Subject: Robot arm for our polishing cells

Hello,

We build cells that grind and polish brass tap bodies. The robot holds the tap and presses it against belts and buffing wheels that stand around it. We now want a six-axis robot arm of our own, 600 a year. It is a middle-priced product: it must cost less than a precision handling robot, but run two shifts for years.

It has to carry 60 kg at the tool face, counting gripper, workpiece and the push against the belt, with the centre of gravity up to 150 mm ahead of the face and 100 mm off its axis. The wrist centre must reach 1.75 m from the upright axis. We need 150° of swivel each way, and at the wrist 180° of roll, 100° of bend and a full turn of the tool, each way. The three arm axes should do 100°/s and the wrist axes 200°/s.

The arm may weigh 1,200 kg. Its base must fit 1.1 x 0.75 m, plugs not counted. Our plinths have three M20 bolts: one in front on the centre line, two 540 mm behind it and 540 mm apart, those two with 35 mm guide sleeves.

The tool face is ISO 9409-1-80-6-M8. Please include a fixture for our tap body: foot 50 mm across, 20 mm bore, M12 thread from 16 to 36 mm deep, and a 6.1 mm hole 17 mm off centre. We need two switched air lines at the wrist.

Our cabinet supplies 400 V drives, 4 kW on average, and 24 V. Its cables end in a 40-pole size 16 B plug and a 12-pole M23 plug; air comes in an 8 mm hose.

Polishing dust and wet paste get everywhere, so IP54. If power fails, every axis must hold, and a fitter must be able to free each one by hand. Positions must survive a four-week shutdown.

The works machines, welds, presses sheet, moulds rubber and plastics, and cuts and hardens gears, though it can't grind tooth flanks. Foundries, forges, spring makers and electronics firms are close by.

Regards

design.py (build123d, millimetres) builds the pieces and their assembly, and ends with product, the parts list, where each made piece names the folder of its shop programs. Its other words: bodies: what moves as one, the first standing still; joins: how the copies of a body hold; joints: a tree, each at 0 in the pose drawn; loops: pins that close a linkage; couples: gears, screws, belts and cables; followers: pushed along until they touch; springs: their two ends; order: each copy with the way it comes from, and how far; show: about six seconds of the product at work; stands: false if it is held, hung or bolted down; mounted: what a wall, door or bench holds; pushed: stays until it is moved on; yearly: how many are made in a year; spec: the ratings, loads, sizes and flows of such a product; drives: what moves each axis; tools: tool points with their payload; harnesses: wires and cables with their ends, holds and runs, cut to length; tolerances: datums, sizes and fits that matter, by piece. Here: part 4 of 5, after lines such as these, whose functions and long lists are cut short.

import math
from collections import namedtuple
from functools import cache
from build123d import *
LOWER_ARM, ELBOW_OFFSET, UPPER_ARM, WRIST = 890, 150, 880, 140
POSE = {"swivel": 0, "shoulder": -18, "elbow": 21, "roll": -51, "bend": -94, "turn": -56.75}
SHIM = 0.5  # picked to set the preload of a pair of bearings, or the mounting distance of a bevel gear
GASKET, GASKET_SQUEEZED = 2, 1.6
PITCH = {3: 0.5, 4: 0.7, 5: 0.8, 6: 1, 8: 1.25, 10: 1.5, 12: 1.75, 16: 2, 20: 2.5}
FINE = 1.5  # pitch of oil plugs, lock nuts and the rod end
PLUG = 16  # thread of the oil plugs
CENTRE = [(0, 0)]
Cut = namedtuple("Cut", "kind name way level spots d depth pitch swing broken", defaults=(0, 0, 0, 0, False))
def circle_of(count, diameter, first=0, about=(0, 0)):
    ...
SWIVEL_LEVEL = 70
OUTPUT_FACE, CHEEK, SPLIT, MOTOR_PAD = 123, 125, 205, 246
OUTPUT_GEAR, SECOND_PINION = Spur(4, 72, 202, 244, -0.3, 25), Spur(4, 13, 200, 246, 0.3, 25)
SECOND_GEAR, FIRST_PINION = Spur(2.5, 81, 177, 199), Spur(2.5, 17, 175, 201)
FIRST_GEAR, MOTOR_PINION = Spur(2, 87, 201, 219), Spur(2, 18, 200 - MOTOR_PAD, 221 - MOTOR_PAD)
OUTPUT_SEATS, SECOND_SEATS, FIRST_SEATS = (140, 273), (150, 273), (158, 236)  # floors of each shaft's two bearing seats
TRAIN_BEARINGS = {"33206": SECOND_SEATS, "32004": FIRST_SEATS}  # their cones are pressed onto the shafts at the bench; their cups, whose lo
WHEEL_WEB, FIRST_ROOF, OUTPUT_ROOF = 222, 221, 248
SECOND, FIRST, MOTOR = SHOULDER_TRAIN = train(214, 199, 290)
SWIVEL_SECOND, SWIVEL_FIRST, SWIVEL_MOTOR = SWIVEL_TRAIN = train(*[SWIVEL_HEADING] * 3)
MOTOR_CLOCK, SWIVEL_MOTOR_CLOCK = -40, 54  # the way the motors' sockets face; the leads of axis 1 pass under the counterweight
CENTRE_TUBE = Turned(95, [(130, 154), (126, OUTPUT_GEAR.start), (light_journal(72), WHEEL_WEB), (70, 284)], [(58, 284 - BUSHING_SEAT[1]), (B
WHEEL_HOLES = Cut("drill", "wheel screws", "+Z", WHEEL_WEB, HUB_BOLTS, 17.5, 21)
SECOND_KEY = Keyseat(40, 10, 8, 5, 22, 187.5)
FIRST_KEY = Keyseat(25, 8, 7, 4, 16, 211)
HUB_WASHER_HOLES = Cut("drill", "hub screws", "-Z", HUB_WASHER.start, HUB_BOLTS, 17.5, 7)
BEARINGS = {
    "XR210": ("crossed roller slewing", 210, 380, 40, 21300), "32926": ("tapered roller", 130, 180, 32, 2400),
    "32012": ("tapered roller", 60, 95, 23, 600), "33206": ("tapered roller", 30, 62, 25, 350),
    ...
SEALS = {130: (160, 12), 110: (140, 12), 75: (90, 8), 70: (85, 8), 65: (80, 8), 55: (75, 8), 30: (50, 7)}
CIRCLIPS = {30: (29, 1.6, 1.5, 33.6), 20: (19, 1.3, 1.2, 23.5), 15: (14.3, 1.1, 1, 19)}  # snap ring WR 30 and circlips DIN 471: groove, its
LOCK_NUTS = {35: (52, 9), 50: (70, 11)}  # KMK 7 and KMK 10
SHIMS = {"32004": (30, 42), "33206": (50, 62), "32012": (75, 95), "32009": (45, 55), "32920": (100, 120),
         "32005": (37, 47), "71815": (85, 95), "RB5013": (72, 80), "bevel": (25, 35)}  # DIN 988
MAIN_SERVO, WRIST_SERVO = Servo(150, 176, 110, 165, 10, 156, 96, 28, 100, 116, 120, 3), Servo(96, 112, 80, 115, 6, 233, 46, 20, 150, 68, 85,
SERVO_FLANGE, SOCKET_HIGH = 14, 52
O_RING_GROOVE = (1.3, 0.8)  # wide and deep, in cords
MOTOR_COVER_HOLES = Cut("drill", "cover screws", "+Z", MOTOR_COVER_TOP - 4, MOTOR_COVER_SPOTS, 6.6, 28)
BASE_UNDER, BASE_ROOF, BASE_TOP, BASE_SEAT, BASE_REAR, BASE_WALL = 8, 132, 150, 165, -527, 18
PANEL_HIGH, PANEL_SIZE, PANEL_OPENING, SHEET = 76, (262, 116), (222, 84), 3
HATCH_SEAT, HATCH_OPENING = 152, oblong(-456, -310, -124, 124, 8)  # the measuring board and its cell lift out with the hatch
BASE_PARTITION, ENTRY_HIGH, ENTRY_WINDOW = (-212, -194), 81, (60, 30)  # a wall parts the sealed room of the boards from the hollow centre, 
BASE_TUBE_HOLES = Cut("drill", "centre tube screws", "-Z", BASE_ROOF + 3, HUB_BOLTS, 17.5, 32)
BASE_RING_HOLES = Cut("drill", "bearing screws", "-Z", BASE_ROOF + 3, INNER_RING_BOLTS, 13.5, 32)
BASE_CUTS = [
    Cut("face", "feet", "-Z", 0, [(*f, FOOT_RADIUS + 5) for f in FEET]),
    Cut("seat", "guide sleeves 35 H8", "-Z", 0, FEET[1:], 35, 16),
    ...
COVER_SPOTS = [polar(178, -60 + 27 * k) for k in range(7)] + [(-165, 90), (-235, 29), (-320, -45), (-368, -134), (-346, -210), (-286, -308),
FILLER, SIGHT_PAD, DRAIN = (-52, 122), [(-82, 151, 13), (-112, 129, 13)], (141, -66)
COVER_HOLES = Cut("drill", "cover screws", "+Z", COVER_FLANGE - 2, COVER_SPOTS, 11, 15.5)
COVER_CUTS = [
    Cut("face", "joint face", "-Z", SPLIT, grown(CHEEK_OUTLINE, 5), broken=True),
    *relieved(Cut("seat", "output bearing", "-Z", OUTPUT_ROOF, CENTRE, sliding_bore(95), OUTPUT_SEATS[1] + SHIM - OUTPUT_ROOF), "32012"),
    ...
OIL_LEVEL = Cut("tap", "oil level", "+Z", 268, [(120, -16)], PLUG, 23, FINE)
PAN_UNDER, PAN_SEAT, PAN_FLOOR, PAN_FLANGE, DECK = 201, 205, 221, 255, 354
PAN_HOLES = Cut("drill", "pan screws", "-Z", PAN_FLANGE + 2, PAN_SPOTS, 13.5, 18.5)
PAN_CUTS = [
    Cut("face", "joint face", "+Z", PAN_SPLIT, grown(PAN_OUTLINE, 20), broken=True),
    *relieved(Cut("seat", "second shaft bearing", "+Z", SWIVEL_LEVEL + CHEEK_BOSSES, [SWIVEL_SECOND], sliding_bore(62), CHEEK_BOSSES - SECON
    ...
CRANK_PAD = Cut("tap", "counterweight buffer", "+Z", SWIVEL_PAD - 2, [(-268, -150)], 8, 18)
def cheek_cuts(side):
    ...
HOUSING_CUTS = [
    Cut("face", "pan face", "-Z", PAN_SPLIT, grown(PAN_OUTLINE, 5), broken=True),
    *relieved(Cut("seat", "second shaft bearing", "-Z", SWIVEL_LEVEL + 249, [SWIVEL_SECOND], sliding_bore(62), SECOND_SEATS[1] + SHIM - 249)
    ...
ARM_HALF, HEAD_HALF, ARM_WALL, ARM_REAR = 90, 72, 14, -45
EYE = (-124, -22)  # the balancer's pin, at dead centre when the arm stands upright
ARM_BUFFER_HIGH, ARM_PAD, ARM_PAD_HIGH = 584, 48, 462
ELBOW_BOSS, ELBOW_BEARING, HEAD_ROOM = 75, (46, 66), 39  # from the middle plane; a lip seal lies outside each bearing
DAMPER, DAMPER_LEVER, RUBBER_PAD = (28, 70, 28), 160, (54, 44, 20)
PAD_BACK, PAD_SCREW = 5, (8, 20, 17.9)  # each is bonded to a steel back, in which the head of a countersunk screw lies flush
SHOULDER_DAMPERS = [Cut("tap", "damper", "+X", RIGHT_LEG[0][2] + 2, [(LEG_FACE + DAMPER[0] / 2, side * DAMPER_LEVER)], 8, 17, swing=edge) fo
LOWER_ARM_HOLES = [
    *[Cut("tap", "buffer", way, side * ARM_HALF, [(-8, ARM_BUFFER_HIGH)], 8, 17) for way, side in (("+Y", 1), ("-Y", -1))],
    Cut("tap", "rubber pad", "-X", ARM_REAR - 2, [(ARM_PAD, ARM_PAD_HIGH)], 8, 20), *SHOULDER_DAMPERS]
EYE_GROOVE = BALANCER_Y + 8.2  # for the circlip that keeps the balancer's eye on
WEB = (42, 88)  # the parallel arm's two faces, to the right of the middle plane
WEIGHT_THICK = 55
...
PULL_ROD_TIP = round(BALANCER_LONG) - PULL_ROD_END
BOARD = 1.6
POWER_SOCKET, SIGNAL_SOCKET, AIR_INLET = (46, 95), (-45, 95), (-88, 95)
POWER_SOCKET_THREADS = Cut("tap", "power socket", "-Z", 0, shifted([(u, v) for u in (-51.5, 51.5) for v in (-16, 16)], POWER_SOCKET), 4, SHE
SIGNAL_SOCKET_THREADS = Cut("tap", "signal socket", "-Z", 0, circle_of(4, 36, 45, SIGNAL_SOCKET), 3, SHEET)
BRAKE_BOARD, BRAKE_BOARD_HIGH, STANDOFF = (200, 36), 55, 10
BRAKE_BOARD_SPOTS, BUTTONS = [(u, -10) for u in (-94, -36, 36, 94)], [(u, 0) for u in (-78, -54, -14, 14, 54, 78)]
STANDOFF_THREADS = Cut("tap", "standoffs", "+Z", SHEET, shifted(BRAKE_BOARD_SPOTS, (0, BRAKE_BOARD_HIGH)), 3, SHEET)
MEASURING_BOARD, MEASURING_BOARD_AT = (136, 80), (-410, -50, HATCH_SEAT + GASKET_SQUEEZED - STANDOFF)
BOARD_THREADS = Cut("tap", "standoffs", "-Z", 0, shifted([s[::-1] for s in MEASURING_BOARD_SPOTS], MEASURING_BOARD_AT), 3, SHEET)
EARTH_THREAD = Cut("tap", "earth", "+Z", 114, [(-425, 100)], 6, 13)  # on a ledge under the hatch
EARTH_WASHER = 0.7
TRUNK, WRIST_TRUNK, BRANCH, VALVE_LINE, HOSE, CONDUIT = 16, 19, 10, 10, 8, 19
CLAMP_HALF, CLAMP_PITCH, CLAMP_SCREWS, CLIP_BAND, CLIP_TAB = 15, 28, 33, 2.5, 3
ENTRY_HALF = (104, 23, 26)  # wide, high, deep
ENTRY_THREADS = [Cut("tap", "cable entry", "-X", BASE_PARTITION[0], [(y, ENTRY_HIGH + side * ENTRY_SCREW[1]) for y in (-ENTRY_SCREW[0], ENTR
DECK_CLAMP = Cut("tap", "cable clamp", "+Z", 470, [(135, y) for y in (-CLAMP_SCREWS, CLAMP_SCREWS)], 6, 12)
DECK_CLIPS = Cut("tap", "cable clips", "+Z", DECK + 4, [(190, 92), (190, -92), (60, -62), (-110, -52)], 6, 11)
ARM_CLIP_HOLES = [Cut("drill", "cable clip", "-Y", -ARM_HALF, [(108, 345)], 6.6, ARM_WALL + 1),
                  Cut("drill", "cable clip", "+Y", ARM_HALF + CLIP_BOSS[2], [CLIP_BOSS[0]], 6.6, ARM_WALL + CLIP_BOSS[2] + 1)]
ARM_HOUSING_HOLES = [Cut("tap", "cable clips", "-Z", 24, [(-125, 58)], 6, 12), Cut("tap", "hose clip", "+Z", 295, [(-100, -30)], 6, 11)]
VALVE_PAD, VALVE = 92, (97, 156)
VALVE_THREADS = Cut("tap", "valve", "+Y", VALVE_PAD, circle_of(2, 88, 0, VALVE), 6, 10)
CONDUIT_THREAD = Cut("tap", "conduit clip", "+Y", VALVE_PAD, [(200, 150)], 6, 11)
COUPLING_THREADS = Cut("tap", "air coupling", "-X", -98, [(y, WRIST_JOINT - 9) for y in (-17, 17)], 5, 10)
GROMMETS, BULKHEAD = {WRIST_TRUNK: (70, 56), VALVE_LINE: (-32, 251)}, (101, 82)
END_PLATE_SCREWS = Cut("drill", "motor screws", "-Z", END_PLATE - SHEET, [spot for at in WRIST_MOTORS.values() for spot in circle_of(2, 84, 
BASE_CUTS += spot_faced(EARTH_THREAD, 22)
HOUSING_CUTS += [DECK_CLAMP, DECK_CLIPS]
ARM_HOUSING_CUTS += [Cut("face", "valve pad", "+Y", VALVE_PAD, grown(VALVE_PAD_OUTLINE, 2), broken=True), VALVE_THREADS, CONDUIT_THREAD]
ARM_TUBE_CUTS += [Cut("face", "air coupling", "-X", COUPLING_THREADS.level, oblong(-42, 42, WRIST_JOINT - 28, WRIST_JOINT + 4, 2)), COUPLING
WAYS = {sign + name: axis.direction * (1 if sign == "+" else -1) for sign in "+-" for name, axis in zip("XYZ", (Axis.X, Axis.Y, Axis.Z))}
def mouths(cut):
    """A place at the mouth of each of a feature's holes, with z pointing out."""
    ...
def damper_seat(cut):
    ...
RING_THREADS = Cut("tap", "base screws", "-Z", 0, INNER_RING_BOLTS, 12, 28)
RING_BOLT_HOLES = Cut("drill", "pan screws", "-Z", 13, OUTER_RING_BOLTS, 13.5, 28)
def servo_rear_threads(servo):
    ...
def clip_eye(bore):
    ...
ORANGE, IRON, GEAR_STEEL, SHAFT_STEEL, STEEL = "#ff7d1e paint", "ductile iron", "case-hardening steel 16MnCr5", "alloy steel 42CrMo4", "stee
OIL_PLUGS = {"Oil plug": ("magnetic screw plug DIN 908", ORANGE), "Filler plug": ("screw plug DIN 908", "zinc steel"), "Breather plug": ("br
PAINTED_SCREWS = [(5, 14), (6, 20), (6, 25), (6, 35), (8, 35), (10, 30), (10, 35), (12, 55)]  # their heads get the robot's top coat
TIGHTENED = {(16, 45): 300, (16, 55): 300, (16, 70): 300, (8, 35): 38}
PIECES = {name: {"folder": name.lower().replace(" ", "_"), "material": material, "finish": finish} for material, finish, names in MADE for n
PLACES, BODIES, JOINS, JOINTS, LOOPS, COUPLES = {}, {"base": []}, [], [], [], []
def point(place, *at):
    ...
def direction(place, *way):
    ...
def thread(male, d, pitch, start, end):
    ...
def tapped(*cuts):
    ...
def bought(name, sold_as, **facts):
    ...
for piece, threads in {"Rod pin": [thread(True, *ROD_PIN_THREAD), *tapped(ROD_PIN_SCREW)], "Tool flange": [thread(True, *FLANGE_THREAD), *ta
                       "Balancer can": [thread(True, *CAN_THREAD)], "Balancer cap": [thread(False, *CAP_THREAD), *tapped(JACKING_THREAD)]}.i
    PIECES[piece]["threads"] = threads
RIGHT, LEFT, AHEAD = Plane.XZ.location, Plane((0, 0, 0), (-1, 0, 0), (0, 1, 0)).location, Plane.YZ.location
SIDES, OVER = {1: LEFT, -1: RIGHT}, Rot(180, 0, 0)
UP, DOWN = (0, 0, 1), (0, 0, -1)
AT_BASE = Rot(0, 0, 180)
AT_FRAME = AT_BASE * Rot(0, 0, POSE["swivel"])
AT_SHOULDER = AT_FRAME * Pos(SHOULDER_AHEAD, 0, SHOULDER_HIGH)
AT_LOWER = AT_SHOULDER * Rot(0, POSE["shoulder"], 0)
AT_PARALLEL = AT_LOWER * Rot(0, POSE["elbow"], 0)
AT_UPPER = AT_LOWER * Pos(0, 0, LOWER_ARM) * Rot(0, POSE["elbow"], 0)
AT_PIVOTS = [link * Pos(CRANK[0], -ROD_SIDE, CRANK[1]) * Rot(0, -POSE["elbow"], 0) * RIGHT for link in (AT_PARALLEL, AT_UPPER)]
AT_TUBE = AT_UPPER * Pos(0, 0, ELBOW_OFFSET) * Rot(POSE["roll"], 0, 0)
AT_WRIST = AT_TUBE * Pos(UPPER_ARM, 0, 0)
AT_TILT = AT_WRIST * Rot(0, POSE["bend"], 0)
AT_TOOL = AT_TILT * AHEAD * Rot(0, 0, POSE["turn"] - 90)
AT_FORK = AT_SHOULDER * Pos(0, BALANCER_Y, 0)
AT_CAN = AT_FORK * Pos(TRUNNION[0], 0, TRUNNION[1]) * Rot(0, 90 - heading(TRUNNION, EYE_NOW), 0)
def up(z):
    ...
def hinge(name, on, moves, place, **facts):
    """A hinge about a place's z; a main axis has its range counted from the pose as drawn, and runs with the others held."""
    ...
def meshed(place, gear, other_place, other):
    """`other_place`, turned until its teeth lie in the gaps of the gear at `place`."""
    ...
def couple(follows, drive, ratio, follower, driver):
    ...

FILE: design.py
class Bench:
    """A sub-assembly. Each call is one step of the order, and notes the copies' places, bodies and joins."""

    def __init__(self, name):
        self.name, self.steps = name, []

    def step(self, copies, place=None, way=None, travel=0, **words):
        self.steps.append({"put": copies, **({"from": direction(place, *way), "travel": travel} if way else {}), **words})

    def copy(self, piece, body, place, pressed=None, join="press"):
        PLACES.setdefault(piece, []).append(place)
        name = f"{piece}-{len(PLACES[piece])}"
        BODIES.setdefault(body, []).append(name)
        if pressed:
            JOINS.append([name, pressed, join])
        return name

    def put(self, piece, body, place, way=None, travel=0, pressed=None, join="press"):
        name = self.copy(piece, body, place, pressed, join)
        self.step([name], place, way, travel)
        return name

    def mount(self, group, place, way, travel, **words):
        self.steps.append({"group": group.name, "steps": group.steps})
        self.step(["@" + group.name], place, way, travel, **words)

    def screws(self, d, length, body, place, cut, lift=0, **words):
        """Cap screws with their heads `lift` above the mouths of a feature; a negative lift puts them in from the far side."""
        grade, finish = (f" 12.9 tightened to {TIGHTENED[d, length]} N m", "blackened steel") if (d, length) in TIGHTENED else ("", "zinc steel")
        piece = bought(f"Screw M{d}x{length}, thread lock", f"ISO4762 M{d}x{length}{grade}", finish=ORANGE if (d, length) in PAINTED_SCREWS else finish)
        seats = [place * mouth * up(lift) * Rot(180 * (lift < 0), 0, 0) for mouth in mouths(cut)]
        names = [self.copy(piece, body, seat) for seat in seats]
        self.step(names, seats[0], None if words else UP, length + 2, **words)
        return names

    def bearing(self, size, place, way, travel, inner, outer):
        """inner, outer: the body that carries each ring, and the copy that it is pressed on, or None where it slides."""
        kind, bore, outside, wide, grams = BEARINGS[size]
        sold_as = f"{kind} bearing {size}, {bore} x {outside} x {wide}"
        self.step([self.copy(bought(f"Bearing {size} {ring} ring", sold_as, material="bearing steel 100Cr6", finish="steel", grams=grams / 2), body, place, seat)
                   for ring, (body, seat) in (("inner", inner), ("outer", outer))], place, way, travel)

    def seal(self, bore, body, place, way, travel, housing):
        outside, wide = SEALS[bore]
        piece = bought(f"Lip seal {bore}", f"radial shaft seal DIN 3760 {bore} x {outside} x {wide} FKM", material="rubber FKM", finish="black rubber", grams=bore // 2)
        self.put(piece, body, place, way, travel, housing)

    def shim(self, size, body, place, way, travel):
        bore, outside = SHIMS[size]
        self.put(bought(f"Shim {bore}x{outside}", f"shim ring DIN 988 {bore} x {outside} x {SHIM}", material=STEEL, finish="steel"), body, place, way, travel)

    def circlip(self, shaft, body, place, *moves):
        piece = bought(f"Circlip {shaft}", "snap ring WR 30" if shaft == 30 else f"circlip DIN 471 {shaft}", material="spring steel", finish="blackened steel", flexible=True)
        self.step([self.copy(piece, body, place)], path=[direction(place, *move) for move in moves or [(0, 0, -120)]])

    def pin(self, d, length, body, place, *held_in):
        name = self.put(bought(f"Dowel {d}x{length}", f"hardened dowel ISO 8734 {d} m6 x {length}", material="bearing steel 100Cr6", finish="steel"), body, place, UP, length + 10)
        JOINS.extend([name, other, "press"] for other in held_in)

    def key(self, seat, body, place, shaft, *moves):
        size = f"{seat.width}x{seat.height}x{seat.length}"
        piece = bought(f"Key {size}", f"parallel key DIN 6885 A {size}", material=STEEL, finish="steel")
        self.step([self.copy(piece, body, place * Pos(seat.shaft / 2 - seat.depth, 0, seat.at), shaft)], path=[direction(place, *move) for move in moves or [(40, 0, 0)]])

    def dowels(self, body, place, cuts, casting):
        seats = [place * mouth * up(-15) for cut in cuts if cut.name == "dowels" for mouth in mouths(cut)]
        diamond = Plane(seats[1].position, seats[0].position - seats[1].position, direction(seats[1], *UP)).location
        pins = ((bought("Dowel 10x24", "ISO2338 10x24"), seats[0]), (bought("Diamond pin", "diamond locating pin 10 x 24", material=STEEL, finish="steel"), diamond))
        self.step([self.copy(pin, body, seat, casting) for pin, seat in pins], diamond, UP, 20)

    def pad(self, piece, body, seat):
        self.put(piece, body, seat, UP, 30)
        self.put(bought("Pad screw, thread lock", "ISO10642 M{}x{}".format(*PAD_SCREW), finish="zinc steel"), body, seat * up(PAD_BACK), UP, 50)

    def damper(self, body, link, cut):
        self.pad(bought("Damper", "steel-backed polyurethane damper {} x {} x {}".format(*DAMPER), material="TPU", finish="#f08c32 rubber"), body, link * damper_seat(cut))

    def oil_plug(self, body, place, cut, name="Oil plug"):
        kind, finish = OIL_PLUGS[name]
        piece = bought(name, f"{kind} M16 x 1.5 with sealing ring", material=STEEL, finish=finish, threads=[thread(True, PLUG, FINE, 0, -12)])
        self.put(piece, body, place * mouths(cut)[0], UP, 20)

    def motor(self, axis, servo, rotor, body, place, rotor_place):
        """A servo motor with its brake and resolver, screwed to its pad."""
        size, sold_as, grams, brake = ("Main", "AC servo motor 4.5 kW 400 V, 17 N m, 42 N m peak, 3500 rpm, with resolver and pinion", 14500, 32) if servo is MAIN_SERVO else (
            "Wrist", "AC servo motor 1.5 kW 400 V, 5 N m, 13 N m peak, 4000 rpm, with resolver and pinion", 6500, 7)
        unit, spinning, rear = Bench(f"{axis} motor"), f"{axis} rotor", place * up(servo.stack)
        pair = [unit.copy(bought(f"{size} motor stator", sold_as, material="aluminium 6061-T6", finish=ORANGE, grams=0.75 * grams, threads=tapped(servo_rear_threads(servo))), body, place),
                unit.copy(bought(f"{rotor} motor rotor", sold_as, material=GEAR_STEEL, finish="steel", grams=0.25 * grams), spinning, rotor_place)]
        unit.step(pair)
        for parts, name in ((("brake magnet", "brake disc"), f"spring-applied holding brake {brake} N m 24 V"),
                            (("resolver stator", "resolver rotor"), f"brushless resolver for a {servo.shaft} shaft")):
            unit.step([unit.copy(bought(f"{size} {part}", name, material=STEEL, finish="blackened steel"), carrier, rear, seat)
                       for part, carrier, seat in zip(parts, (body, spinning), pair)], rear, UP, 90)
        o_ring = bought(f"{size} O-ring", f"ORING {servo.o_ring}x{servo.cord}", material="rubber FKM", finish="black rubber")
        unit.put(o_ring, body, place * up(servo.cord * (O_RING_GROOVE[1] - 0.5)), DOWN, 90)
        self.mount(unit, place, UP, 90)
        bolts = Cut("drill", "flange", "+Z", SERVO_FLANGE, circle_of(4, servo.circle, 45))
        self.screws(servo.screw, 30 if servo is MAIN_SERVO else 25, body, place, bolts)
        hinge(spinning, body, spinning, place)
        MOTORS[axis] = pair
        return pair[1]


def named(cuts, name, kind=None, way=None):
    return next(cut for cut in cuts if cut.name == name and kind in (None, cut.kind) and way in (None, cut.way))


def coming(piece):
    """The name that the next copy of a piece will get."""
    return f"{piece}-{len(PLACES.get(piece, [])) + 1}"


def keyed_shaft(body, shaft, key, wheel, place, way):
    group = Bench(body)
    on = group.put(shaft, body, place)
    group.key(key, body, place, on)
    return group, on, group.put(wheel, body, place, way, 70, on)


def differential(wheel, carrier, shaft, key, place):
    """A wheel that meshes on one link while its shaft runs in the next: the key adds the two turns."""
    hinge(wheel, carrier, wheel, place * up(key.at))
    LOOPS.append({"between": [wheel, shaft], "at": point(place, key.shaft / 2, 0, key.at), "axis": direction(place, *UP)})


def gear_train(axis, output, place, spots, wheel):
    """The two intermediate shafts of one of axes 1 to 3 with their bearings, in mesh with its output wheel; and the first wheel with the place of the motor's rotor."""
    second = meshed(place, OUTPUT_GEAR, place * Pos(spots[0]), SECOND_PINION)
    first = meshed(second, SECOND_GEAR, place * Pos(spots[1]), FIRST_PINION)
    slow = keyed_shaft(f"{axis} second shaft", "Second pinion shaft", SECOND_KEY, "Second wheel", second, DOWN)
    fast = keyed_shaft(f"{axis} first shaft", "First pinion shaft", FIRST_KEY, "First wheel", first, UP)
    for (group, shaft, _), at, (size, seats) in zip((slow, fast), (second, first), TRAIN_BEARINGS.items()):
        for start, way in ((seats[0], DOWN), (seats[1] - BEARINGS[size][3], UP)):
            group.bearing(size, at * up(start), way, 40, (group.name, shaft), ("frame", None))
        hinge(group.name, "frame", group.name, at * up(SPLIT))
    couple(slow[0].name, output[0], output[1] * OUTPUT_GEAR.teeth / SECOND_PINION.teeth, slow[1], wheel)
    couple(fast[0].name, slow[0].name, -SECOND_GEAR.teeth / FIRST_PINION.teeth, fast[1], slow[2])
    return (slow[0], slow[1], second), (fast[0], fast[1], first), (fast[2], meshed(first, FIRST_GEAR, place * Pos(*spots[2], MOTOR_PAD), MOTOR_PINION))


def bring_into_mesh(gear_set, *shafts):
    """Each shaft comes sideways to the wheel before it. The bearings overlap the wheels, so the set is lifted as one, in a carrier with a grip for each."""
    for (group, _, at), toward in zip(shafts, (PLACES["Output wheel"][-1], shafts[0][2])):
        gear_set.mount(group, Location(), (at.position - toward.position).normalized(), 120)


def train_shims(bench, slow, fast):
    for (_, _, at), (size, seats) in zip((slow, fast), TRAIN_BEARINGS.items()):
        bench.shim(size, "frame", at * up(seats[1]), DOWN, 80)


def rod_pin(bench, body, pivot, casting):
    bench.put("Rod pin", body, pivot, DOWN, 60, casting)
    bench.put(bought("Pin washer", "shaft end washer 17 x 58 x 6", material=STEEL, finish="blackened steel"), body, pivot * up(PIN_BACK - ROD_SIDE), UP, 30)
    bench.screws(16, 45, body, pivot, ROD_PIN_SCREW, PIN_BACK - ROD_SIDE + PIN_WASHER[2] - ROD_PIN_SCREW.level)


def main_motor(axis, place, wheel, rotor_place):
    rotor = robot.motor(axis, MAIN_SERVO, "Main", "frame", place, rotor_place)
    couple(f"{axis} rotor", f"{axis} first shaft", -FIRST_GEAR.teeth / MOTOR_PINION.teeth, rotor, wheel)
    robot.put("Motor gasket", "frame", place * up(MAIN_SERVO.length), UP, 20)
    robot.put("Motor cover", "frame", place, UP, 60)
    robot.screws(6, 35, "frame", place, MOTOR_COVER_HOLES)
    AT_MOTOR[axis] = place


# ================================================================ Order of assembly
# The machined joints of the three oil rooms, the end cover plate and the floor plate are closed with liquid sealant, which isn't drawn
MOTORS, AT_MOTOR = {}, {}

# Axis 1 goes into the housing from below, and the pan closes it.
robot = Bench("robot")
housing = robot.put("Gearbox housing", "frame", AT_FRAME)
level = AT_FRAME * up(SWIVEL_LEVEL)
robot.seal(70, "frame", level * up(OUTPUT_ROOF + SEALS[70][1]) * OVER, UP, 80, housing)
gear_set = Bench("swivel gear set")
centre_tube = gear_set.put("Centre tube", "base", level)
wheel = gear_set.put("Output wheel", "base", level, UP, 90)
gear_set.screws(16, 45, "base", level, WHEEL_HOLES)
slow, fast, swivel_input = gear_train("swivel", ("swivel", 1), level, SWIVEL_TRAIN, wheel)
bring_into_mesh(gear_set, slow, fast)
train_shims(robot, slow, fast)
robot.mount(gear_set, level, DOWN, 190)
robot.dowels("frame", AT_FRAME, [named(HOUSING_CUTS, "dowels", way="-Z")], housing)
pan = robot.put("Gearbox pan", "frame", AT_FRAME, DOWN, 120)
robot.screws(12, 35, "frame", AT_FRAME, PAN_HOLES)
bushing = bought("Cable bushing", "smooth-bore nylon cable bushing for a 62 hole", material="PA6", finish="black plastic")
robot.put(bushing, "base", level * up(CENTRE_TUBE.outer[-1][1]), UP, 20, centre_tube)
robot.oil_plug("frame", AT_FRAME, named(PAN_CUTS, "oil drain", "tap"))
robot.seal(130, "frame", AT_FRAME * up(PAN_FLOOR - 12), DOWN, 70, pan)
robot.bearing("XR210", AT_FRAME * up(BASE_SEAT), DOWN, 50, ("base", None), ("frame", None))
PIECES["Bearing XR210 inner ring"]["threads"] = tapped(RING_THREADS)
robot.screws(12, 45, "frame", AT_FRAME * up(BASE_SEAT), RING_BOLT_HOLES)
foot = Bench("base")
base = foot.put("Base", "base", AT_BASE)
stop = AT_BASE * mouths(named(BASE_CUTS, "stop pin", "seat"))[0]
pin = foot.put("Stop pin", "base", stop, UP, 60, base)
foot.put(bought("Stop buffer", "polyurethane buffer sleeve 34 x 46 x 38", material="TPU", finish="black rubber"), "base", stop, UP, 50, pin)
foot.put(bushing, "base", AT_BASE * mouths(named(BASE_CUTS, "cable bushing"))[0], UP, 150, base)
foot.put("Floor plate", "base", AT_BASE * up(BASE_UNDER - SHEET), DOWN, 20)
floor_screws = [AT_BASE * mouth * up(SHEET) for mouth in mouths(named(BASE_CUTS, "floor plate"))]
foot.step([foot.copy(bought("Button screw", "ISO7380 M6x12"), "base", seat) for seat in floor_screws], AT_BASE, DOWN, 20)
robot.mount(foot, AT_BASE, DOWN, 50)
robot.screws(12, 55, "base", AT_BASE, BASE_RING_HOLES)
# The crossed roller bearing alone guides axis 1. Before their screws are tightened, it is clocked true to the pan's seal bore,
# and the centre tube true to it from the turning deck, each within 0.02.
robot.screws(16, 55, "base", AT_BASE, BASE_TUBE_HOLES)

# Axis 2 goes into the left cheek and axis 3 into the right.
for side, axis, output, link, cover in ((1, "shoulder", "shoulder", "lower arm", "Left shoulder cover"), (-1, "elbow", "crank", "parallel arm", "Right shoulder cover")):
    cheek = AT_SHOULDER * SIDES[side]
    hub = (AT_LOWER if side > 0 else AT_PARALLEL) * SIDES[side]
    handed = lambda spots: [(-side * u, v) for u, v in spots]
    robot.seal(130, "frame", cheek * up(CHEEK + 1), UP, 90, housing)
    stub = Bench(f"{axis} output")  # its cone is pressed on at the bench; a sleeve on the cup's rim presses it into the cheek
    shaft = stub.put("Output shaft", link, hub)
    stub.bearing("32926", cheek * up(OUTPUT_SEATS[0]), DOWN, 60, (link, shaft), ("frame", housing))
    robot.mount(stub, hub, UP, 90)
    slow, fast, motor_input = gear_train(axis, (output, -side), hub, [point(hub.inverse() * cheek, *spot, 0)[:2] for spot in handed(SHOULDER_TRAIN)], coming("Output wheel"))
    gear_set = Bench(f"{axis} gear set")
    gear_set.put("Output wheel", link, hub)
    bring_into_mesh(gear_set, slow, fast)
    robot.mount(gear_set, cheek, UP, 130)
    robot.screws(16, 45, link, hub, WHEEL_HOLES)
    robot.bearing("32012", cheek * up(OUTPUT_SEATS[1] - 23), UP, 40, (link, shaft), ("frame", None))
    robot.dowels("frame", AT_FRAME, cheek_cuts(side), housing)
    lid = Bench(f"{axis} cover")  # its shims lie in their seats on grease, and it slides over the three cups
    lid.put(cover, "frame", cheek)
    train_shims(lid, slow, fast)
    lid.shim("32012", "frame", cheek * up(OUTPUT_SEATS[1]), DOWN, 80)
    robot.mount(lid, cheek, UP, 80)
    robot.screws(10, 35, "frame", cheek, COVER_HOLES._replace(spots=handed(COVER_SPOTS)))
    robot.oil_plug("frame", cheek, COVER_CUTS[-1]._replace(spots=handed([FILLER])), "Breather plug" if side < 0 else "Filler plug")
    main_motor(axis, cheek * Pos(*handed([MOTOR])[0], MOTOR_PAD) * Rot(0, 0, 90 + side * (90 - MOTOR_CLOCK)), *motor_input)
robot.oil_plug("frame", AT_SHOULDER * RIGHT, OIL_LEVEL)
main_motor("swivel", level * Pos(*SWIVEL_MOTOR, MOTOR_PAD) * Rot(0, 0, SWIVEL_MOTOR_CLOCK), *swivel_input)

# The parallel arm goes into the lower arm's fork, and both between the cheeks.
arms = Bench("arms")
lower_arm = arms.put("Lower arm", "lower arm", AT_LOWER)
crank = Bench("crank")
parallel_arm = crank.put("Parallel arm", "parallel arm", AT_PARALLEL * RIGHT)
for k in range(2):
    slab = AT_PARALLEL * RIGHT * up(WEB[1] + 1 + k * WEIGHT_THICK)
    crank.put("Counterweight", "parallel arm", slab, UP, 50)
crank.screws(16, 130, "parallel arm", slab, WEIGHT_HOLES)
rod_pin(crank, "parallel arm", AT_PIVOTS[0], parallel_arm)
arms.mount(crank, None, None, 0, path=[direction(AT_PARALLEL, 0, 45, 0), direction(AT_PARALLEL, -300, 0, -100)])
arms.bearing("61926", AT_LOWER * RIGHT * up(96), UP, 40, ("parallel arm", parallel_arm), ("lower arm", None))
arms.put("Arm buffer", "lower arm", AT_LOWER * up(ARM_BUFFER_HIGH), (-1, 0, 0), 70)
for cut in LOWER_ARM_HOLES[:2]:
    seat = AT_LOWER * mouths(cut)[0]
    arms.put(bought("Buffer spacer", "spacer sleeve 8.4 x 11 x 12", material=STEEL, finish="zinc steel"), "lower arm", seat, UP, 20)
    arms.put(bought("Washer M8", "ISO7089 M8", finish="zinc steel"), "lower arm", seat * up(12), UP, 10)
    arms.screws(8, 25, "lower arm", AT_LOWER, cut, 13.6)
pad = bought("Rubber pad", "steel-backed rubber buffer pad {} x {} x {}".format(*RUBBER_PAD), material="rubber NBR", finish="black rubber")
arms.pad(pad, "lower arm", AT_LOWER * Pos(LOWER_ARM_HOLES[2].level, ARM_PAD, ARM_PAD_HIGH) * Rot(0, -90, 0))
for cut in SHOULDER_DAMPERS:
    arms.damper("lower arm", AT_LOWER, cut)
robot.pad(pad, "frame", AT_FRAME * mouths(CRANK_PAD)[0])
robot.mount(arms, AT_FRAME, UP, 400)
for link, hub, reach in (("lower arm", AT_LOWER * LEFT, 90), ("parallel arm", AT_PARALLEL * RIGHT, 112)):
    between_the_legs = [direction(hub, 0, 0, -reach), direction(AT_FRAME, 300, 0, 0)]
    robot.step([robot.copy("Hub washer", link, hub)], path=between_the_legs)
    robot.screws(16, 70, link, hub, HUB_WASHER_HOLES, path=between_the_legs)
robot.put("Balancer fork", "frame", AT_FORK, (-1, 0, 0), 60)
robot.screws(16, 45, "frame", AT_FORK, FORK_HOLES, -FORK_FOOT_THICK)

# The wrist's gears are set from the tilt housing and the flange back to the motors.
along, across = AT_TUBE * AHEAD, AT_UPPER * AHEAD
AT_CROWN = {"bend": AT_TILT * RIGHT, "turn": meshed(AT_TOOL, MITRE, AT_TILT * LEFT, MITRE)}
AT_PINION, AT_WHEEL, AT_SHAFT = {}, {}, {}
for axis, side in (("bend", -1), ("turn", 1)):
    AT_PINION[axis] = meshed(AT_CROWN[axis] * up(SIDE_SHAFT), CROWN, AT_WRIST * Pos(0, side * SIDE_SHAFT, 0) * AHEAD * OVER, BEVEL_PINION)
    AT_WHEEL[axis] = AT_PINION[axis] * (up(SHAFT_END) * OVER if axis == "bend" else up(SHAFT_END - WRIST_WHEEL.bore[0][1]))
    AT_SHAFT[axis] = meshed(AT_WHEEL[axis], WRIST_GEAR, along, SHAFT_PINION)

# The upper arm is built on a bench. Both drive shafts go in from the front, with their cones first and their grooves taped.
upper = Bench("upper arm")
arm_housing = upper.put("Arm housing", "upper arm", AT_UPPER)
rod_pin(upper, "upper arm", AT_PIVOTS[1], arm_housing)
upper.damper("upper arm", AT_UPPER, ELBOW_DAMPER)
upper.bearing("32920", along * up(170), UP, 60, ("arm tube", "Arm spindle-1"), ("upper arm", arm_housing))
upper.seal(110, "upper arm", along * up(211) * OVER, DOWN, 30, arm_housing)
tube = Bench("arm tube")
arm_tube = tube.put("Arm tube", "arm tube", along)
spindle = tube.put("Arm spindle", "arm tube", along, DOWN, 20)
tube.screws(8, 25, "arm tube", along, COLLAR_HOLES, -12)
tube.seal(30, "arm tube", along * up(WRIST_JOINT - 24), UP, 30, arm_tube)
tube.seal(30, "arm tube", along * up(ARM_SPINDLE.bore[1][1]) * OVER, UP, 30, spindle)
tube.bearing("6006", along * up(WRIST_JOINT - 15), UP, 30, ("bend shaft", None), ("arm tube", arm_tube))
group = Bench("bend shaft")
shaft = group.put("Bend drive shaft", group.name, AT_SHAFT["bend"])
behind = AT_SHAFT["bend"] * up(BEND_PINION.start - STEADY_BUSH)
group.put(bought("Drive shaft seal", "radial shaft seal 15 x 22 x 4 FKM", material="rubber FKM", finish="black rubber"), group.name, behind * up(-SHAFT_SEAL), UP, 60, shaft)
group.put(bought("Steady bush", "sintered bronze bush 15 x 22 x 16", material="sintered bronze", finish="bronze"), group.name, behind, UP, 60, shaft)
group.put("Bend pinion", group.name, AT_SHAFT["bend"], UP, 40, shaft)
tube.mount(group, along, UP, 760)
tube.circlip(30, "bend shaft", along * up(BEND_GROOVES[2]))
tube.bearing("6006", along * up(ARM_SPINDLE.start), DOWN, 90, ("bend shaft", None), ("arm tube", spindle))
tube.circlip(30, "bend shaft", along * up(ARM_SPINDLE.start - CIRCLIPS[30][2]))
tube.dowels("arm tube", along, ARM_TUBE_CUTS, arm_tube)
upper.mount(tube, along, UP, 300)
upper.bearing("32920", along * up(GEAR_FLOOR), DOWN, 120, ("arm tube", spindle), ("upper arm", arm_housing))
upper.bearing("NJ203", across * Pos(*ROLL_IDLER, ROLL_PINION.end), DOWN, 100, ("roll shaft", "Roll pinion shaft-1"), ("upper arm", arm_housing))
upper.shim("32920", "arm tube", along * up(GEAR_FLOOR - SHIM), DOWN, 100)
AT_ROLL_STOP = across * Pos(*ARM_AXIS, STOP_LEVEL)
upper.put("Roll stop", "roll stop", AT_ROLL_STOP, DOWN, 100)
roll_wheel = upper.put("Roll wheel", "arm tube", along, DOWN, 100)
upper.screws(8, 35, "arm tube", along, ROLL_WHEEL_HOLES)
idler = meshed(along, ROLL_GEAR, across * Pos(ROLL_IDLER), ROLL_PINION)
group, roll_shaft, roll_first_wheel = keyed_shaft("roll shaft", "Roll pinion shaft", ROLL_KEY, "Roll first wheel", idler, DOWN)
upper.mount(group, idler, DOWN, 110)
upper.bearing("NJ203", idler * up(PLATE_FACE - 12), DOWN, 20, ("roll shaft", roll_shaft), ("upper arm", "Motor plate-1"))

group = Bench("turn shaft")
shaft = group.put("Turn drive shaft", group.name, AT_SHAFT["turn"])

group.pin(6, 22, group.name, AT_SHAFT["turn"] * mouths(CROSS_PIN)[0] * up(-23), shaft, group.put("Turn pinion", group.name, AT_SHAFT["turn"], UP, 50))
upper.mount(group, along, UP, 830)
for axis, key, groove in (("bend", BEND_KEY, BEND_GROOVES[0]), ("turn", TURN_KEY, TURN_GROOVES[0])):
    upper.circlip(key.shaft, f"{axis} shaft", along * up(groove))
    upper.key(key, f"{axis} wheel", AT_SHAFT[axis], f"{axis.title()} wheel-1", (5, 0, 0), (0, 0, -80))
    upper.put(f"{axis.title()} wheel", f"{axis} wheel", AT_SHAFT[axis], DOWN, 70)
    differential(f"{axis} wheel", "upper arm", f"{axis} shaft", key, AT_SHAFT[axis])
upper.bearing("6002", along * up(PLATE_FACE - 9), DOWN, 20, ("turn shaft", None), ("upper arm", "Motor plate-1"))
upper.dowels("upper arm", AT_UPPER, ARM_HOUSING_CUTS, arm_housing)
upper.put("Motor plate", "upper arm", across, DOWN, 230)
upper.screws(8, 35, "upper arm", across, PLATE_HOLES)
upper.oil_plug("upper arm", across, named(MOTOR_PLATE_CUTS, "oil filler"))
for axis, place, gear, wheel in (("roll", idler, ROLL_FIRST_GEAR, roll_first_wheel), ("bend", AT_SHAFT["bend"], BEND_GEAR, "Bend wheel-1"), ("turn", AT_SHAFT["turn"], TURN_GEAR, "Turn wheel-1")):
    AT_MOTOR[axis] = across * Pos(*WRIST_MOTORS[axis], WRIST_MOTOR_PAD) * OVER
    rotor = upper.motor(axis, WRIST_SERVO, axis.title(), "upper arm", AT_MOTOR[axis], meshed(place, gear, AT_MOTOR[axis], WRIST_PINIONS[axis]))
    couple(f"{axis} rotor", "roll shaft" if axis == "roll" else f"{axis} wheel", gear.teeth / WRIST_PINIONS[axis].teeth, rotor, wheel)
upper.put("End cover plate", "upper arm", across * up(END_PLATE - SHEET), DOWN, 50)
upper.screws(6, 12, "upper arm", across, END_PLATE_SCREWS)
hinge("roll shaft", "upper arm", "roll shaft", idler * up(ROLL_PINION.start))
couple("roll shaft", "roll", -ROLL_GEAR.teeth / ROLL_PINION.teeth, roll_shaft, roll_wheel)

# It is hoisted onto the lower arm, the elbow shafts are pushed in, and the tie rod closes the parallelogram.
elbows = [AT_UPPER * side for side in SIDES.values()]
for elbow in elbows:
    robot.bearing("32009", elbow * up(ELBOW_BEARING[0]), UP, 40, ("upper arm", None), ("lower arm", lower_arm))
    robot.seal(55, "lower arm", elbow * up(ELBOW_BOSS) * OVER, DOWN, 20, lower_arm)
robot.mount(upper, AT_UPPER, UP, 200)
for elbow in elbows:
    robot.shim("32009", "upper arm", elbow * up(ELBOW_BEARING[1]), UP, 100)
    robot.put("Elbow shaft", "upper arm", elbow, UP, 100)
    robot.screws(8, 20, "upper arm", elbow, ELBOW_SHAFT_HOLES)
    robot.put(bought("Elbow cap", "sealing cap VK 90 x 10", material="rubber NBR", finish=ORANGE), "upper arm", elbow * up(LUG_CAP - 6), UP, 20, arm_housing)
link = Bench("tie rod")
tie_rod = link.put("Tie rod", "tie rod", AT_PIVOTS[0])
for k, (pivot, body) in enumerate(zip(AT_PIVOTS, ("parallel arm", "upper arm")), 1):
    link.bearing("22207", pivot * up(-14), DOWN, 40, (body, f"Rod pin-{k}"), ("tie rod", tie_rod))
robot.mount(link, None, None, 0, path=[direction(AT_FRAME, 0, 48, 0), direction(AT_FRAME, -600, 0, -20)])
lock_nut = lambda bore: bought(f"Lock nut M{bore}", f"bearing nut KMK {bore // 5} with locking insert", material=STEEL, finish="zinc steel", threads=[thread(False, bore, FINE, 0, LOCK_NUTS[bore][1])])
for pivot, body in zip(AT_PIVOTS, ("parallel arm", "upper arm")):
    robot.put(lock_nut(35), body, pivot * up(-14) * OVER, UP, 20)

# The balancer is closed in a press, with thread lock on its cap, and hung with its piston jacked out; a plug then takes the jacking screw's place.
balancer = Bench("balancer")
can = balancer.put("Balancer can", "balancer", AT_CAN)
bush = bought("Plain bush", "PTFE-lined wrapped bush 28 x 32 x 15", material="phosphor bronze", finish="bronze")
balancer.put(bush, "balancer", AT_CAN * up(GUIDE[0]), DOWN, 240, can)
balancer.put(bush, "balancer", AT_CAN * up(GUIDE[1] - 15), UP, 30, can)
for spring in ("Inner spring", "Outer spring"):
    balancer.put(spring, "balancer", AT_CAN * up(SPRING_SEATS[0]), DOWN, 370)
plunger = Bench("plunger")
plunger.put("Pull rod", "pull rod", AT_CAN)
plunger.put("Balancer piston", "pull rod", AT_CAN, DOWN, 20)
plunger.screws(16, 45, "pull rod", AT_CAN, Cut("drill", "piston", "-Z", PISTON.bore[0][1], CENTRE))
balancer.mount(plunger, AT_CAN, DOWN, 620)
cap = balancer.put("Balancer cap", "balancer", AT_CAN, DOWN, 120)
for side in SIDES.values():
    balancer.put(bush, "balancer", AT_CAN * side * up(TRUNNION_HALF - 15), UP, 30, cap)
AT_EYE = AT_CAN * up(BALANCER_LONG)
eye = Bench("rod end")
eye.step([eye.copy(bought(piece, "rod end SA 20 ES, M20 x 1.5", material=STEEL, finish="steel", **facts), body, AT_EYE, seat) for piece, body, seat, facts in (
    ("Rod end", "pull rod", None, {"threads": [thread(True, 20, FINE, -34, -78)]}), ("Rod end ball", "lower arm", "Balancer pin-1", {}))])
eye.put(bought("Jam nut", "thin lock nut DIN 80705 M20 x 1.5", material=STEEL, finish="zinc steel", threads=[thread(False, 20, FINE, 0, 6)]), "pull rod", AT_CAN * up(PULL_ROD_TIP), DOWN, 50)
balancer.mount(eye, AT_EYE, UP, 40)
robot.mount(balancer, AT_CAN, DOWN, 700)
for piece, side, lock in zip(("Trunnion pin", "Inner trunnion pin"), SIDES.values(), PIN_LOCKS):
    robot.put(piece, "frame", AT_CAN * side, UP, 40)
    robot.put(bought("Set screw M8x12, thread lock", "ISO4026 M8x12"), "frame", AT_FORK * Pos(*lock.spots[0], TRUNNION[1] + PIN_GROOVE / 2 + SET_SCREW), UP, 30)
pin = robot.copy("Balancer pin", "lower arm", AT_LOWER * Pos(EYE[0], 0, EYE[1]) * LEFT, lower_arm)
robot.step([pin], path=[direction(AT_FRAME, 0, -70, 0), direction(AT_FRAME, 450, 0, 0)])
robot.circlip(20, "lower arm", AT_LOWER * Pos(EYE[0], 0, EYE[1]) * LEFT * up(EYE_GROOVE), (0, 0, 5), (0, 300, 0))
plug = bought("Jacking plug", "screw plug DIN 906 M16 x 1.5", material=STEEL, finish=ORANGE, threads=[thread(True, PLUG, FINE, 0, -8)])
robot.put(plug, "balancer", AT_CAN * mouths(JACKING_THREAD)[0], UP, 20)

# The wrist is a unit of its own.
washer = bought("End washer", "shaft end washer 8.4 x 34 x 3", material=STEEL, finish="blackened steel")
nose = Bench("flange")
flange = nose.put("Tool flange", "flange", AT_TOOL)
nose.pin(8, 16, "flange", AT_TOOL * Pos(*TOOL_PIN[0], WRIST - 7), flange)
head = AT_TILT * AHEAD
ring = Bench("bearing ring")
ring.seal(65, "tilt housing", head * up(125) * OVER, DOWN, 20, ring.put("Bearing ring", "tilt housing", head))
nose.mount(ring, head, DOWN, 80)
nose.bearing("RB5013", head * up(TILT_FACE - 13), DOWN, 70, ("flange", flange), ("tilt housing", "Tilt housing-1"))
nose.put(lock_nut(50), "flange", AT_TOOL * up(TILT_FACE - 13) * OVER, UP, 60)
nose.bearing("NA4909", head * up(TOOL_FLANGE.start), DOWN, 20, ("flange", flange), ("tilt housing", "Tilt housing-1"))
mitre = Bench("mitre gear")
gear = mitre.put("Mitre gear", "flange", AT_TOOL, pressed=flange)
mitre.shim("bevel", "flange", AT_TOOL * up(TOOL_FLANGE.start - SHIM), UP, 60)
mitre.key(MITRE_KEY, "flange", AT_TOOL, gear)
nose.mount(mitre, head, DOWN, 60)
nose.put(washer, "flange", AT_TOOL * up(106), UP, 40)
nose.screws(8, 20, "flange", AT_TOOL, MITRE_THREAD, 5)
nose.put(bought("Flange cap", "sealing cap VK 37 x 7", material="rubber NBR", finish="black rubber"), "flange", AT_TOOL * up(125), UP, 20, flange)

wrist = Bench("wrist")
wrist_fork = wrist.put("Wrist fork", "arm tube", AT_WRIST)
tilt_housing = wrist.put("Tilt housing", "tilt housing", AT_TILT, DOWN, 160)
wrist.put("Mitre gear", "turn idler", AT_CROWN["turn"], UP, 80)
wrist.shim("bevel", "turn idler", AT_CROWN["turn"] * up(53 - SHIM), UP, 60)
wrist.shim("RB5013", "tilt housing", head * up(TILT_FACE - FLANGE_SEAT), UP, 30)
wrist.mount(nose, head, UP, 110)
wrist.screws(5, 14, "tilt housing", head, RING_HOLES)
for side, piece, seat in ((RIGHT, "Tilt hub", None), (LEFT, "Tilt sleeve", tilt_housing)):
    wrist.seal(75, "arm tube", AT_WRIST * side * up(44.5), UP, 50, wrist_fork)
    wrist.shim("71815", "arm tube", AT_WRIST * side * up(54 - SHIM), UP, 60)
    stub = Bench(piece.lower())  # its bearing slides into the fork with it, and comes out with it to free the shim and the seal
    journal_of = stub.put(piece, "tilt housing", AT_TILT * side, pressed=seat)
    stub.bearing("71815", AT_WRIST * side * up(54), DOWN, 40, ("tilt housing", journal_of), ("arm tube", None))
    wrist.mount(stub, AT_TILT * side, UP, 80)
cone_screw = bought("Cone screw, thread lock", "cone-point set screw ISO 4027 M{}x{}".format(*CONE_SCREW), material=SHAFT_STEEL, finish="blackened steel",
                    threads=[thread(True, CONE_SCREW[0], PITCH[CONE_SCREW[0]], 0, (CONE_SCREW[0] - CONE_SCREW[2]) / 2 - CONE_SCREW[1])])
for cut in SLEEVE_SCREWS:
    wrist.put(cone_screw, "tilt housing", AT_TILT * mouths(cut)[0] * up(SLEEVE_GROOVE / 2 + CONE_SCREW[1] - DRUM), UP, 20)
wrist.bearing("32005", AT_CROWN["turn"] * up(53), UP, 60, ("turn idler", "Mitre gear-2"), ("tilt housing", "Tilt sleeve-1"))
wrist.put(bought("Shim", "shim ring DIN 988 25 x 35 x 1", material=STEEL, finish="steel"), "turn idler", AT_CROWN["turn"] * up(68), UP, 40)
wrist.key(MITRE_KEY, "turn crown", AT_CROWN["turn"], "Crown wheel-2")
for axis, place in AT_PINION.items():
    body, cartridge = f"{axis} pinion", Bench(f"{axis} pinion")
    pinion = cartridge.put("Bevel pinion", body, place)
    cartridge.shim("bevel", body, place * up(80 - SHIM), UP, 180)
    cartridge.bearing("32005", place * up(80), UP, 180, (body, pinion), ("arm tube", wrist_fork))
    cartridge.put("Pinion spacer", body, place, UP, 160)
    cartridge.bearing("32005", place * up(-SPUR_FLOOR - SHIM - 15), UP, 80, (body, pinion), ("arm tube", wrist_fork))
    cartridge.key(PINION_KEY, body, place, pinion)
    wrist.mount(cartridge, place, UP, 220)
    wrist.shim("32005", "arm tube", place * up(-SPUR_FLOOR - SHIM), UP, 70)
    hinge(body, "arm tube", body, place * up(140))
wrist.bearing("6002", along * up(TURN_PINION.bore[0][1] + 1), DOWN, 90, ("turn shaft", None), ("arm tube", wrist_fork))
rearward = AT_WRIST * AHEAD * OVER
wrist.put("Bearing retainer", "arm tube", rearward * up(-SPUR_FLOOR), UP, 70)
wrist.screws(6, 16, "arm tube", AT_WRIST, named(WRIST_FORK_CUTS, "retainer"), RETAINER)
wrist.oil_plug("arm tube", AT_WRIST, WRIST_FILLER)
for k, (axis, carrier, sense) in enumerate((("bend", "tilt housing", -1), ("turn", "turn crown", 1)), 1):
    body, place = f"{axis} pinion", AT_PINION[axis]
    wheel = wrist.put("Wrist wheel", body, AT_WHEEL[axis], (0, 0, sense), 70)
    wrist.put(washer, body, place * up(SHAFT_END), UP, 20)
    wrist.screws(8, 20, body, place, PINION_THREAD, 4)
    crown = wrist.put("Crown wheel", carrier, AT_CROWN[axis] * up(SIDE_SHAFT), UP, 50)
    hinge(f"{axis} shaft", "arm tube", f"{axis} shaft", along * up(WRIST_JOINT))
    couple(body, "bend" if axis == "bend" else carrier, -sense * CROWN.teeth / BEVEL_PINION.teeth, f"Bevel pinion-{k}", crown)
    couple(f"{axis} shaft", body, WRIST_GEAR.teeth / SHAFT_PINION.teeth, f"{axis.title()} pinion-1", wheel)
for mouth in mouths(CROWN_PIN_HOLES):
    wrist.pin(*TILT_PIN, "tilt housing", AT_CROWN["bend"] * up(SIDE_SHAFT) * mouth * up(-TILT_PIN[1] - 1), "Crown wheel-1", "Tilt hub-1", tilt_housing)
wrist.screws(8, 55, "tilt housing", AT_CROWN["bend"] * up(SIDE_SHAFT), CROWN_HOLES)
wrist.bearing("32005", AT_CROWN["turn"] * up(90), UP, 30, ("turn idler", "Mitre gear-2"), ("arm tube", "Domed wrist cover-1"))
dome = Bench("domed cover")
dome.put("Domed wrist cover", "arm tube", AT_WRIST * LEFT)
dome.shim("32005", "arm tube", AT_WRIST * LEFT * up(105), DOWN, 40)
wrist.mount(dome, AT_WRIST * LEFT, UP, 40)
wrist.put("Flat wrist cover", "arm tube", AT_WRIST * RIGHT, UP, 40)
for side in (RIGHT, LEFT):
    wrist.screws(5, 14, "arm tube", AT_WRIST * side, SIDE_COVER_HOLES)
hinge("turn idler", "tilt housing", "turn idler", AT_CROWN["turn"] * up(60))
differential("turn crown", "arm tube", "turn idler", MITRE_KEY, AT_CROWN["turn"])
couple("turn idler", "turn", -1, "Mitre gear-2", "Mitre gear-1")
robot.mount(wrist, along, UP, 100)
for spot in WRIST_LUGS:
    robot.screws(12, 55, "arm tube", along, WRIST_JOINT_HOLES._replace(spots=[spot]), -36)

# The fixture carries the tap.
robot.put("Fixture drum", "flange", AT_TOOL, UP, 20)
robot.screws(8, 55, "flange", AT_TOOL, DRUM_HOLES)
for spot in BAR_PINS:
    robot.pin(6, 16, "flange", AT_TOOL * Pos(*spot, BAR[0] - 8), "Fixture drum-1")
AT_MANDREL = AT_TOOL * Pos(MANDREL_AT)
holder = Bench("holder")
holder.pin(6, 16, "flange", AT_MANDREL * Pos(*MANDREL_PIN[0], BAR[1] - 8), holder.put("Fixture bar", "flange", AT_TOOL))
holder.pin(6, 16, "flange", AT_MANDREL * Pos(*MANDREL_PIN[0], MANDREL_TOP - 10), holder.put("Mandrel", "flange", AT_MANDREL, UP, 30))
holder.screws(6, 40, "flange", AT_TOOL, MANDREL_HOLES)
robot.mount(holder, AT_TOOL, UP, 20)
robot.screws(8, 55, "flange", AT_TOOL, BAR_HOLES)
robot.put(bought("Tap", "brass tap body, the work", material="brass CC754S", finish="brass", prop=True, threads=[thread(False, *TAP_THREAD)]),
          "flange", AT_MANDREL * up(MANDREL_TOP), UP, 30)
robot.put(bought("Draw screw", "ISO4762 M{}x{}".format(*DRAW_SCREW), finish="zinc steel"), "draw screw", AT_TOOL * mouths(DRAW_HOLE)[0], UP, DRAW_SCREW[1] + 12)

# The boards and sockets go into the base, and the tool's air valve onto the upper arm.
AT_PANEL = AT_BASE * AHEAD * up(BASE_REAR - GASKET_SQUEEZED - SHEET)
panel = Bench("connector plate")
panel.put("Connector plate", "base", AT_PANEL)
panel.put(bought("Power socket", "heavy-duty bulkhead socket 16 B, 40 poles, 500 V 16 A", material="aluminium A380", finish="grey paint", grams=220), "base", AT_PANEL * Pos(POWER_SOCKET) * OVER, UP, 30)
panel.screws(4, 8, "base", AT_PANEL, POWER_SOCKET_THREADS, 4)
panel.put(bought("Signal socket", "M23 flange socket, 12 poles", material="brass C360", finish="chrome", grams=50), "base", AT_PANEL * Pos(SIGNAL_SOCKET) * OVER, UP, 30)
panel.screws(3, 8, "base", AT_PANEL, SIGNAL_SOCKET_THREADS, 3)
union = bought("Bulkhead union", "push-in bulkhead union for 8 mm hose, M14 x 1", material="brass C360", finish="chrome", threads=[thread(True, 14, 1, 0, -8)])
panel.put(union, "base", AT_PANEL * Pos(AIR_INLET) * OVER, UP, 20)
standoff = bought("Standoff", "hexagon standoff M3 x 10 + 3, male and female", material="brass C360", finish="brass", threads=[thread(True, 3, 0.5, 0, -SHEET), thread(False, 3, 0.5, STANDOFF, STANDOFF - 7.5)])
panel.step([panel.copy(standoff, "base", AT_PANEL * mouth) for mouth in mouths(STANDOFF_THREADS)], AT_PANEL, UP, 10)
release, at = Bench("brake release board"), AT_PANEL * Pos(0, BRAKE_BOARD_HIGH, SHEET + STANDOFF)
board = release.put("Brake release board", "base", at)
button = bought("Brake button", "sealed push button 60 V 3 A for circuit boards", material="PBT-GF30", finish="black plastic")
release.step([release.copy(button, "base", at * Pos(spot) * OVER, board, "solder") for spot in BUTTONS], at, DOWN, 10)
washer = bought("Button seal", "panel sealing washer 9.6 x 14 x 2.4", material="rubber NBR", finish="black rubber")
release.step([release.copy(washer, "base", at * Pos(spot) * OVER * up(8)) for spot in BUTTONS], at, DOWN, 10)
panel.mount(release, AT_PANEL, UP, 30)
panel.screws(3, 8, "base", AT_PANEL, STANDOFF_THREADS, STANDOFF + BOARD)
AT_HATCH = AT_BASE * up(HATCH_SEAT + GASKET_SQUEEZED)
hatch = Bench("hatch")
hatch.put("Hatch", "base", AT_HATCH)
hatch.step([hatch.copy(standoff, "base", AT_HATCH * mouth) for mouth in mouths(BOARD_THREADS)], AT_HATCH, DOWN, 10)
hatch.put("Measuring board", "base", AT_BASE * Plane(MEASURING_BOARD_AT, (0, 1, 0), DOWN).location, UP, 20)
hatch.screws(3, 8, "base", AT_HATCH, BOARD_THREADS, STANDOFF + BOARD)
AT_EARTH = AT_BASE * mouths(EARTH_THREAD)[0]
robot.put(bought("Earth lock washer", "serrated lock washer DIN 6798 A 6.4", material="spring steel", finish="zinc steel"), "base", AT_EARTH, UP, 110)
earth = robot.put(bought("Earth screw", "ISO4762 M6x12", finish="zinc steel"), "base", AT_EARTH * up(EARTH_WASHER + 1), UP, 110)
AT_END = across * up(END_PLATE - SHEET)
reducer = bought("Reducing union", "push-in bulkhead reducer, 8 to 6 mm hose, M14 x 1", material="brass C360", finish="chrome", threads=[thread(True, 14, 1, 0, -8)])
robot.put(reducer, "upper arm", AT_END * Pos(*BULKHEAD, SHEET), UP, 20)
AT_VALVE = AT_UPPER * Plane((VALVE[0], VALVE_PAD, VALVE[1]), (-1, 0, 0), (0, 1, 0)).location
robot.put(bought("Valve", "two 3/2 solenoid valves 24 V 2 W on a manifold", material="aluminium 6061-T6", finish="#e6e4e6 paint", grams=600), "upper arm", AT_VALVE, UP, 50)
robot.screws(6, 30, "upper arm", AT_UPPER, VALVE_THREADS, 22)
AT_COUPLING = AT_TUBE * Plane((COUPLING_THREADS.spots[0][1], COUPLING_THREADS.level, 0), (1, 0, 0), (0, -1, 0)).location
robot.put(bought("Air coupling", "twin self-sealing air coupling for 6 mm hose", material="aluminium 6061-T6", finish="#7fc4e6 plastic"), "arm tube", AT_COUPLING, UP, 20)
robot.screws(5, 25, "arm tube", along, COUPLING_THREADS, 17)


# ================================================================ Harnesses
def hold(copy, place, at, way):
    return {"by": copy, "at": point(place, *at), "along": direction(place, *way)}


def breakout(place, at, way):
    return {"at": point(place, *at), "along": direction(place, *way)}


def end(copy, by, place, at, out, row=(1, 0, 0), **facts):
    return {"on": copy, "by": by, "at": point(place, *at), "out": direction(place, *out), "row": direction(place, *row), **facts}


def clip(bore, body, link, cut, k, toward, lift=0, **words):
    """A P-clip on one of a feature's holes, with its eye `toward` one side; gives its hold."""
    mouth = mouths(cut)[k] * up(lift)
    place = link * Plane(mouth.position, toward, WAYS[cut.way] * (-1 if lift < 0 else 1)).location
    nut = {"threads": [thread(False, 6, 1, 0, 2 * CLIP_TAB)]} if bore == TRUNK else {}
    copy = robot.copy(bought(f"Cable clip {bore}", f"rubber-lined P-clip DIN 3016 {bore}" + " with M6 clinch nut" * bool(nut), material="steel DC01", finish="zinc steel", **nut), body, place)
    robot.step([copy], place, None if words else UP, 30, **words)
    return hold(copy, place, clip_eye(bore), (0, 1, 0))


# The harnesses are laid into the lower halves of the cable entry and the deck clamp; all in the base is reached from the rear and through the hatch.
HALF = bought("Clamp half", f"half of a twin cable clamp 2 x {TRUNK}", material="PA6", finish="black plastic")
ENTRY = bought("Cable entry half", "half of a split cable entry frame IP54, with multi-hole inserts and gasket", material="PA6", finish="black plastic")
AT_CLAMP, AT_ENTRY = AT_FRAME * Pos(DECK_CLAMP.spots[0][0], 0, DECK_CLAMP.level), AT_BASE * Plane((BASE_PARTITION[0], 0, ENTRY_HIGH), (0, 1, 0), (-1, 0, 0)).location
entry = robot.put(ENTRY, "base", AT_ENTRY, UP, 330)
robot.screws(6, 35, "base", AT_BASE, ENTRY_THREADS[0], ENTRY_HALF[2])
SADDLE = robot.put(HALF, "frame", AT_CLAMP, UP, 40)
HOLDS = {name: {"base": hold(entry, AT_ENTRY, (side * CLAMP_PITCH / 2, 0, ENTRY_HALF[2] / 2), DOWN), "frame": hold(SADDLE, AT_CLAMP, (0, side * CLAMP_PITCH / 2, CLAMP_HALF), (1, 0, 0))}
         for name, side in (("main", -1), ("wrist", 1))}
robot.put(ENTRY, "base", AT_ENTRY * Rot(0, 0, 180), UP, 330)
robot.screws(6, 35, "base", AT_BASE, ENTRY_THREADS[1], ENTRY_HALF[2])
robot.put(HALF, "frame", AT_CLAMP * up(2 * CLAMP_HALF) * OVER, DOWN, 30)
robot.screws(6, 40, "frame", AT_FRAME, DECK_CLAMP, 2 * CLAMP_HALF)
robot.put("Connector gasket", "base", AT_BASE * AHEAD * up(BASE_REAR - GASKET), DOWN, 20)
robot.mount(panel, AT_PANEL, DOWN, 40)
robot.screws(6, 16, "base", AT_BASE, named(BASE_CUTS, "connector plate", "tap"), GASKET_SQUEEZED + SHEET)
robot.put("Hatch gasket", "base", AT_BASE * up(HATCH_SEAT), UP, 20)
robot.mount(hatch, AT_HATCH, UP, 40)
robot.screws(6, 16, "base", AT_BASE, named(BASE_CUTS, "hatch", "tap"), GASKET_SQUEEZED + SHEET)
for k, (name, toward) in enumerate((("shoulder clip", (1, 0, 0)), ("elbow clip", (1, 0, 0)), ("deck clip", (0, -1, 0)), ("swivel clip", (0.7, -1, 0)))):
    HOLDS["main"][name] = clip(BRANCH, "frame", AT_FRAME, DECK_CLIPS, k, toward)
for spots, rise in ((DECK_CLIPS.spots[:2], 40), (DECK_CLIPS.spots[2:], 100)):
    robot.screws(6, 12, "frame", AT_FRAME, DECK_CLIPS._replace(spots=spots), CLIP_TAB, path=[[0, 0, rise], direction(AT_FRAME, 600, 0, 0)])
for name, cut, length in zip(("arm foot", "arm head"), ARM_CLIP_HOLES, (20, 25)):
    way_in = [(0, -0.6 * cut.level, 0), (0, 0, 100 - cut.spots[0][1]), (300, 0, 0)]
    HOLDS["wrist"][name] = clip(TRUNK, "lower arm", AT_LOWER, cut, 0, (-1, 0, 0), ARM_HALF - ARM_WALL - abs(cut.level), path=[direction(AT_LOWER, *move) for move in way_in])
    robot.screws(6, length, "lower arm", AT_LOWER, cut)
under, over = ARM_HOUSING_HOLES
HOLDS["wrist"]["gear case"] = clip(WRIST_TRUNK, "upper arm", AT_UPPER, under, 0, (0, -1, 0))
HOLDS["wrist"]["hose clip"] = clip(HOSE, "upper arm", AT_UPPER, under, 0, (0, 1, 0), CLIP_TAB)
robot.screws(6, 16, "upper arm", AT_UPPER, under, 2 * CLIP_TAB)
HOLDS["wrist"]["top clip"] = clip(VALVE_LINE, "upper arm", AT_UPPER, over, 0, (-0.3, 1, 0))
HOLDS["tool"] = {"nose": clip(CONDUIT, "upper arm", AT_UPPER, CONDUIT_THREAD, 0, UP)}
for cut in (over, CONDUIT_THREAD):
    robot.screws(6, 12, "upper arm", AT_UPPER, cut, CLIP_TAB)
for name, (bore, at) in zip(("grommet", "top grommet"), GROMMETS.items()):
    grommet = bought(f"Grommet {bore}", f"split rubber grommet {bore}", material="rubber EPDM", finish="black rubber")
    HOLDS["wrist"][name] = hold(robot.put(grommet, "upper arm", AT_END * Pos(at), UP, 20, "End cover plate-1", "snap"), AT_END, (*at, 6), UP)
robot.put("End cover gasket", "upper arm", AT_END * up(-GASKET), DOWN, 70)
robot.put("End cover", "upper arm", across, DOWN, 70)
for spot in END_SPOTS:
    robot.screws(6, 16, "upper arm", across, END_COVER_CUTS[1]._replace(spots=[spot]), GASKET_SQUEEZED + SHEET)

# Supplies, all from the cabinet and fused there; its stop circuit cuts the drives and the brake line:
#   400 V three-phase from one drive for each motor: 9 A for axes 1 to 3, 3.2 A for axes 4 to 6, through the power socket
#   24 V 3.6 A for the brakes, through the power socket and the brake release board
#   24 V 0.3 A for the measuring board and 24 V 0.1 A for each valve, through the signal socket
# Motors and brakes are fed by fine-stranded single wires that lie loose and greased in their covers and bear 780 degrees of twist a metre or more.
# Two thin screened quads, which bear 620, lead from each resolver and thermistor to the measuring board; their screens join its ground.
# The glands of the main motors' plugs close on the sleeves. The six thermistors form one loop.
QUADS, QUAD_COLOURS, QUAD = [(3, 4, 5, 6, 9), (1, 2, 7, 8, 10)], ["white", "brown", "green", "yellow", "screen"], 3.2  # pins, their cores, and the diameter


def resolver_nets(n):
    return ["EXC", "GND", f"SIN{n}", "VMID", f"COS{n}", "VMID", f"PTC{n}", f"PTC{n + 1}" if n < len(POSE) else "GND", "GND", "GND"]


def motor_wiring(axes, section, amps, brake_amps):
    wires, cables = [], []
    for k, axis in enumerate(axes):
        n, plug = list(POSE).index(axis) + 1, f"{axis} power"
        for pin, (net, colour) in enumerate(((f"U{n}", "brown"), (f"V{n}", "black"), (f"W{n}", "grey"), ("PE", "green-yellow")), 1):
            wires.append([net, f"power.{4 * k + pin}", f"{plug}.{pin}", f"{section} mm2 {colour} PTFE 600 V", amps * (net != "PE")])
        wires += [[f"BRAKE{n}", f"brakes.{k + 1}", f"{plug}.5", "0.5 mm2 red PTFE 600 V", brake_amps], ["GND", f"brakes.{k + 4}", f"{plug}.6", "0.5 mm2 blue PTFE 600 V", brake_amps]]
        cables += [{"kind": "4x0.14 screened PTFE robot cable, twisted quad", "d": QUAD, "from": f"{axis} input", "to": f"{axis} signal",
                    "cores": [[resolver_nets(n)[pin - 1], str(pin), str(pin), colour, 0.05] for pin, colour in zip(pins, QUAD_COLOURS)]} for pins in QUADS]
    return wires, cables
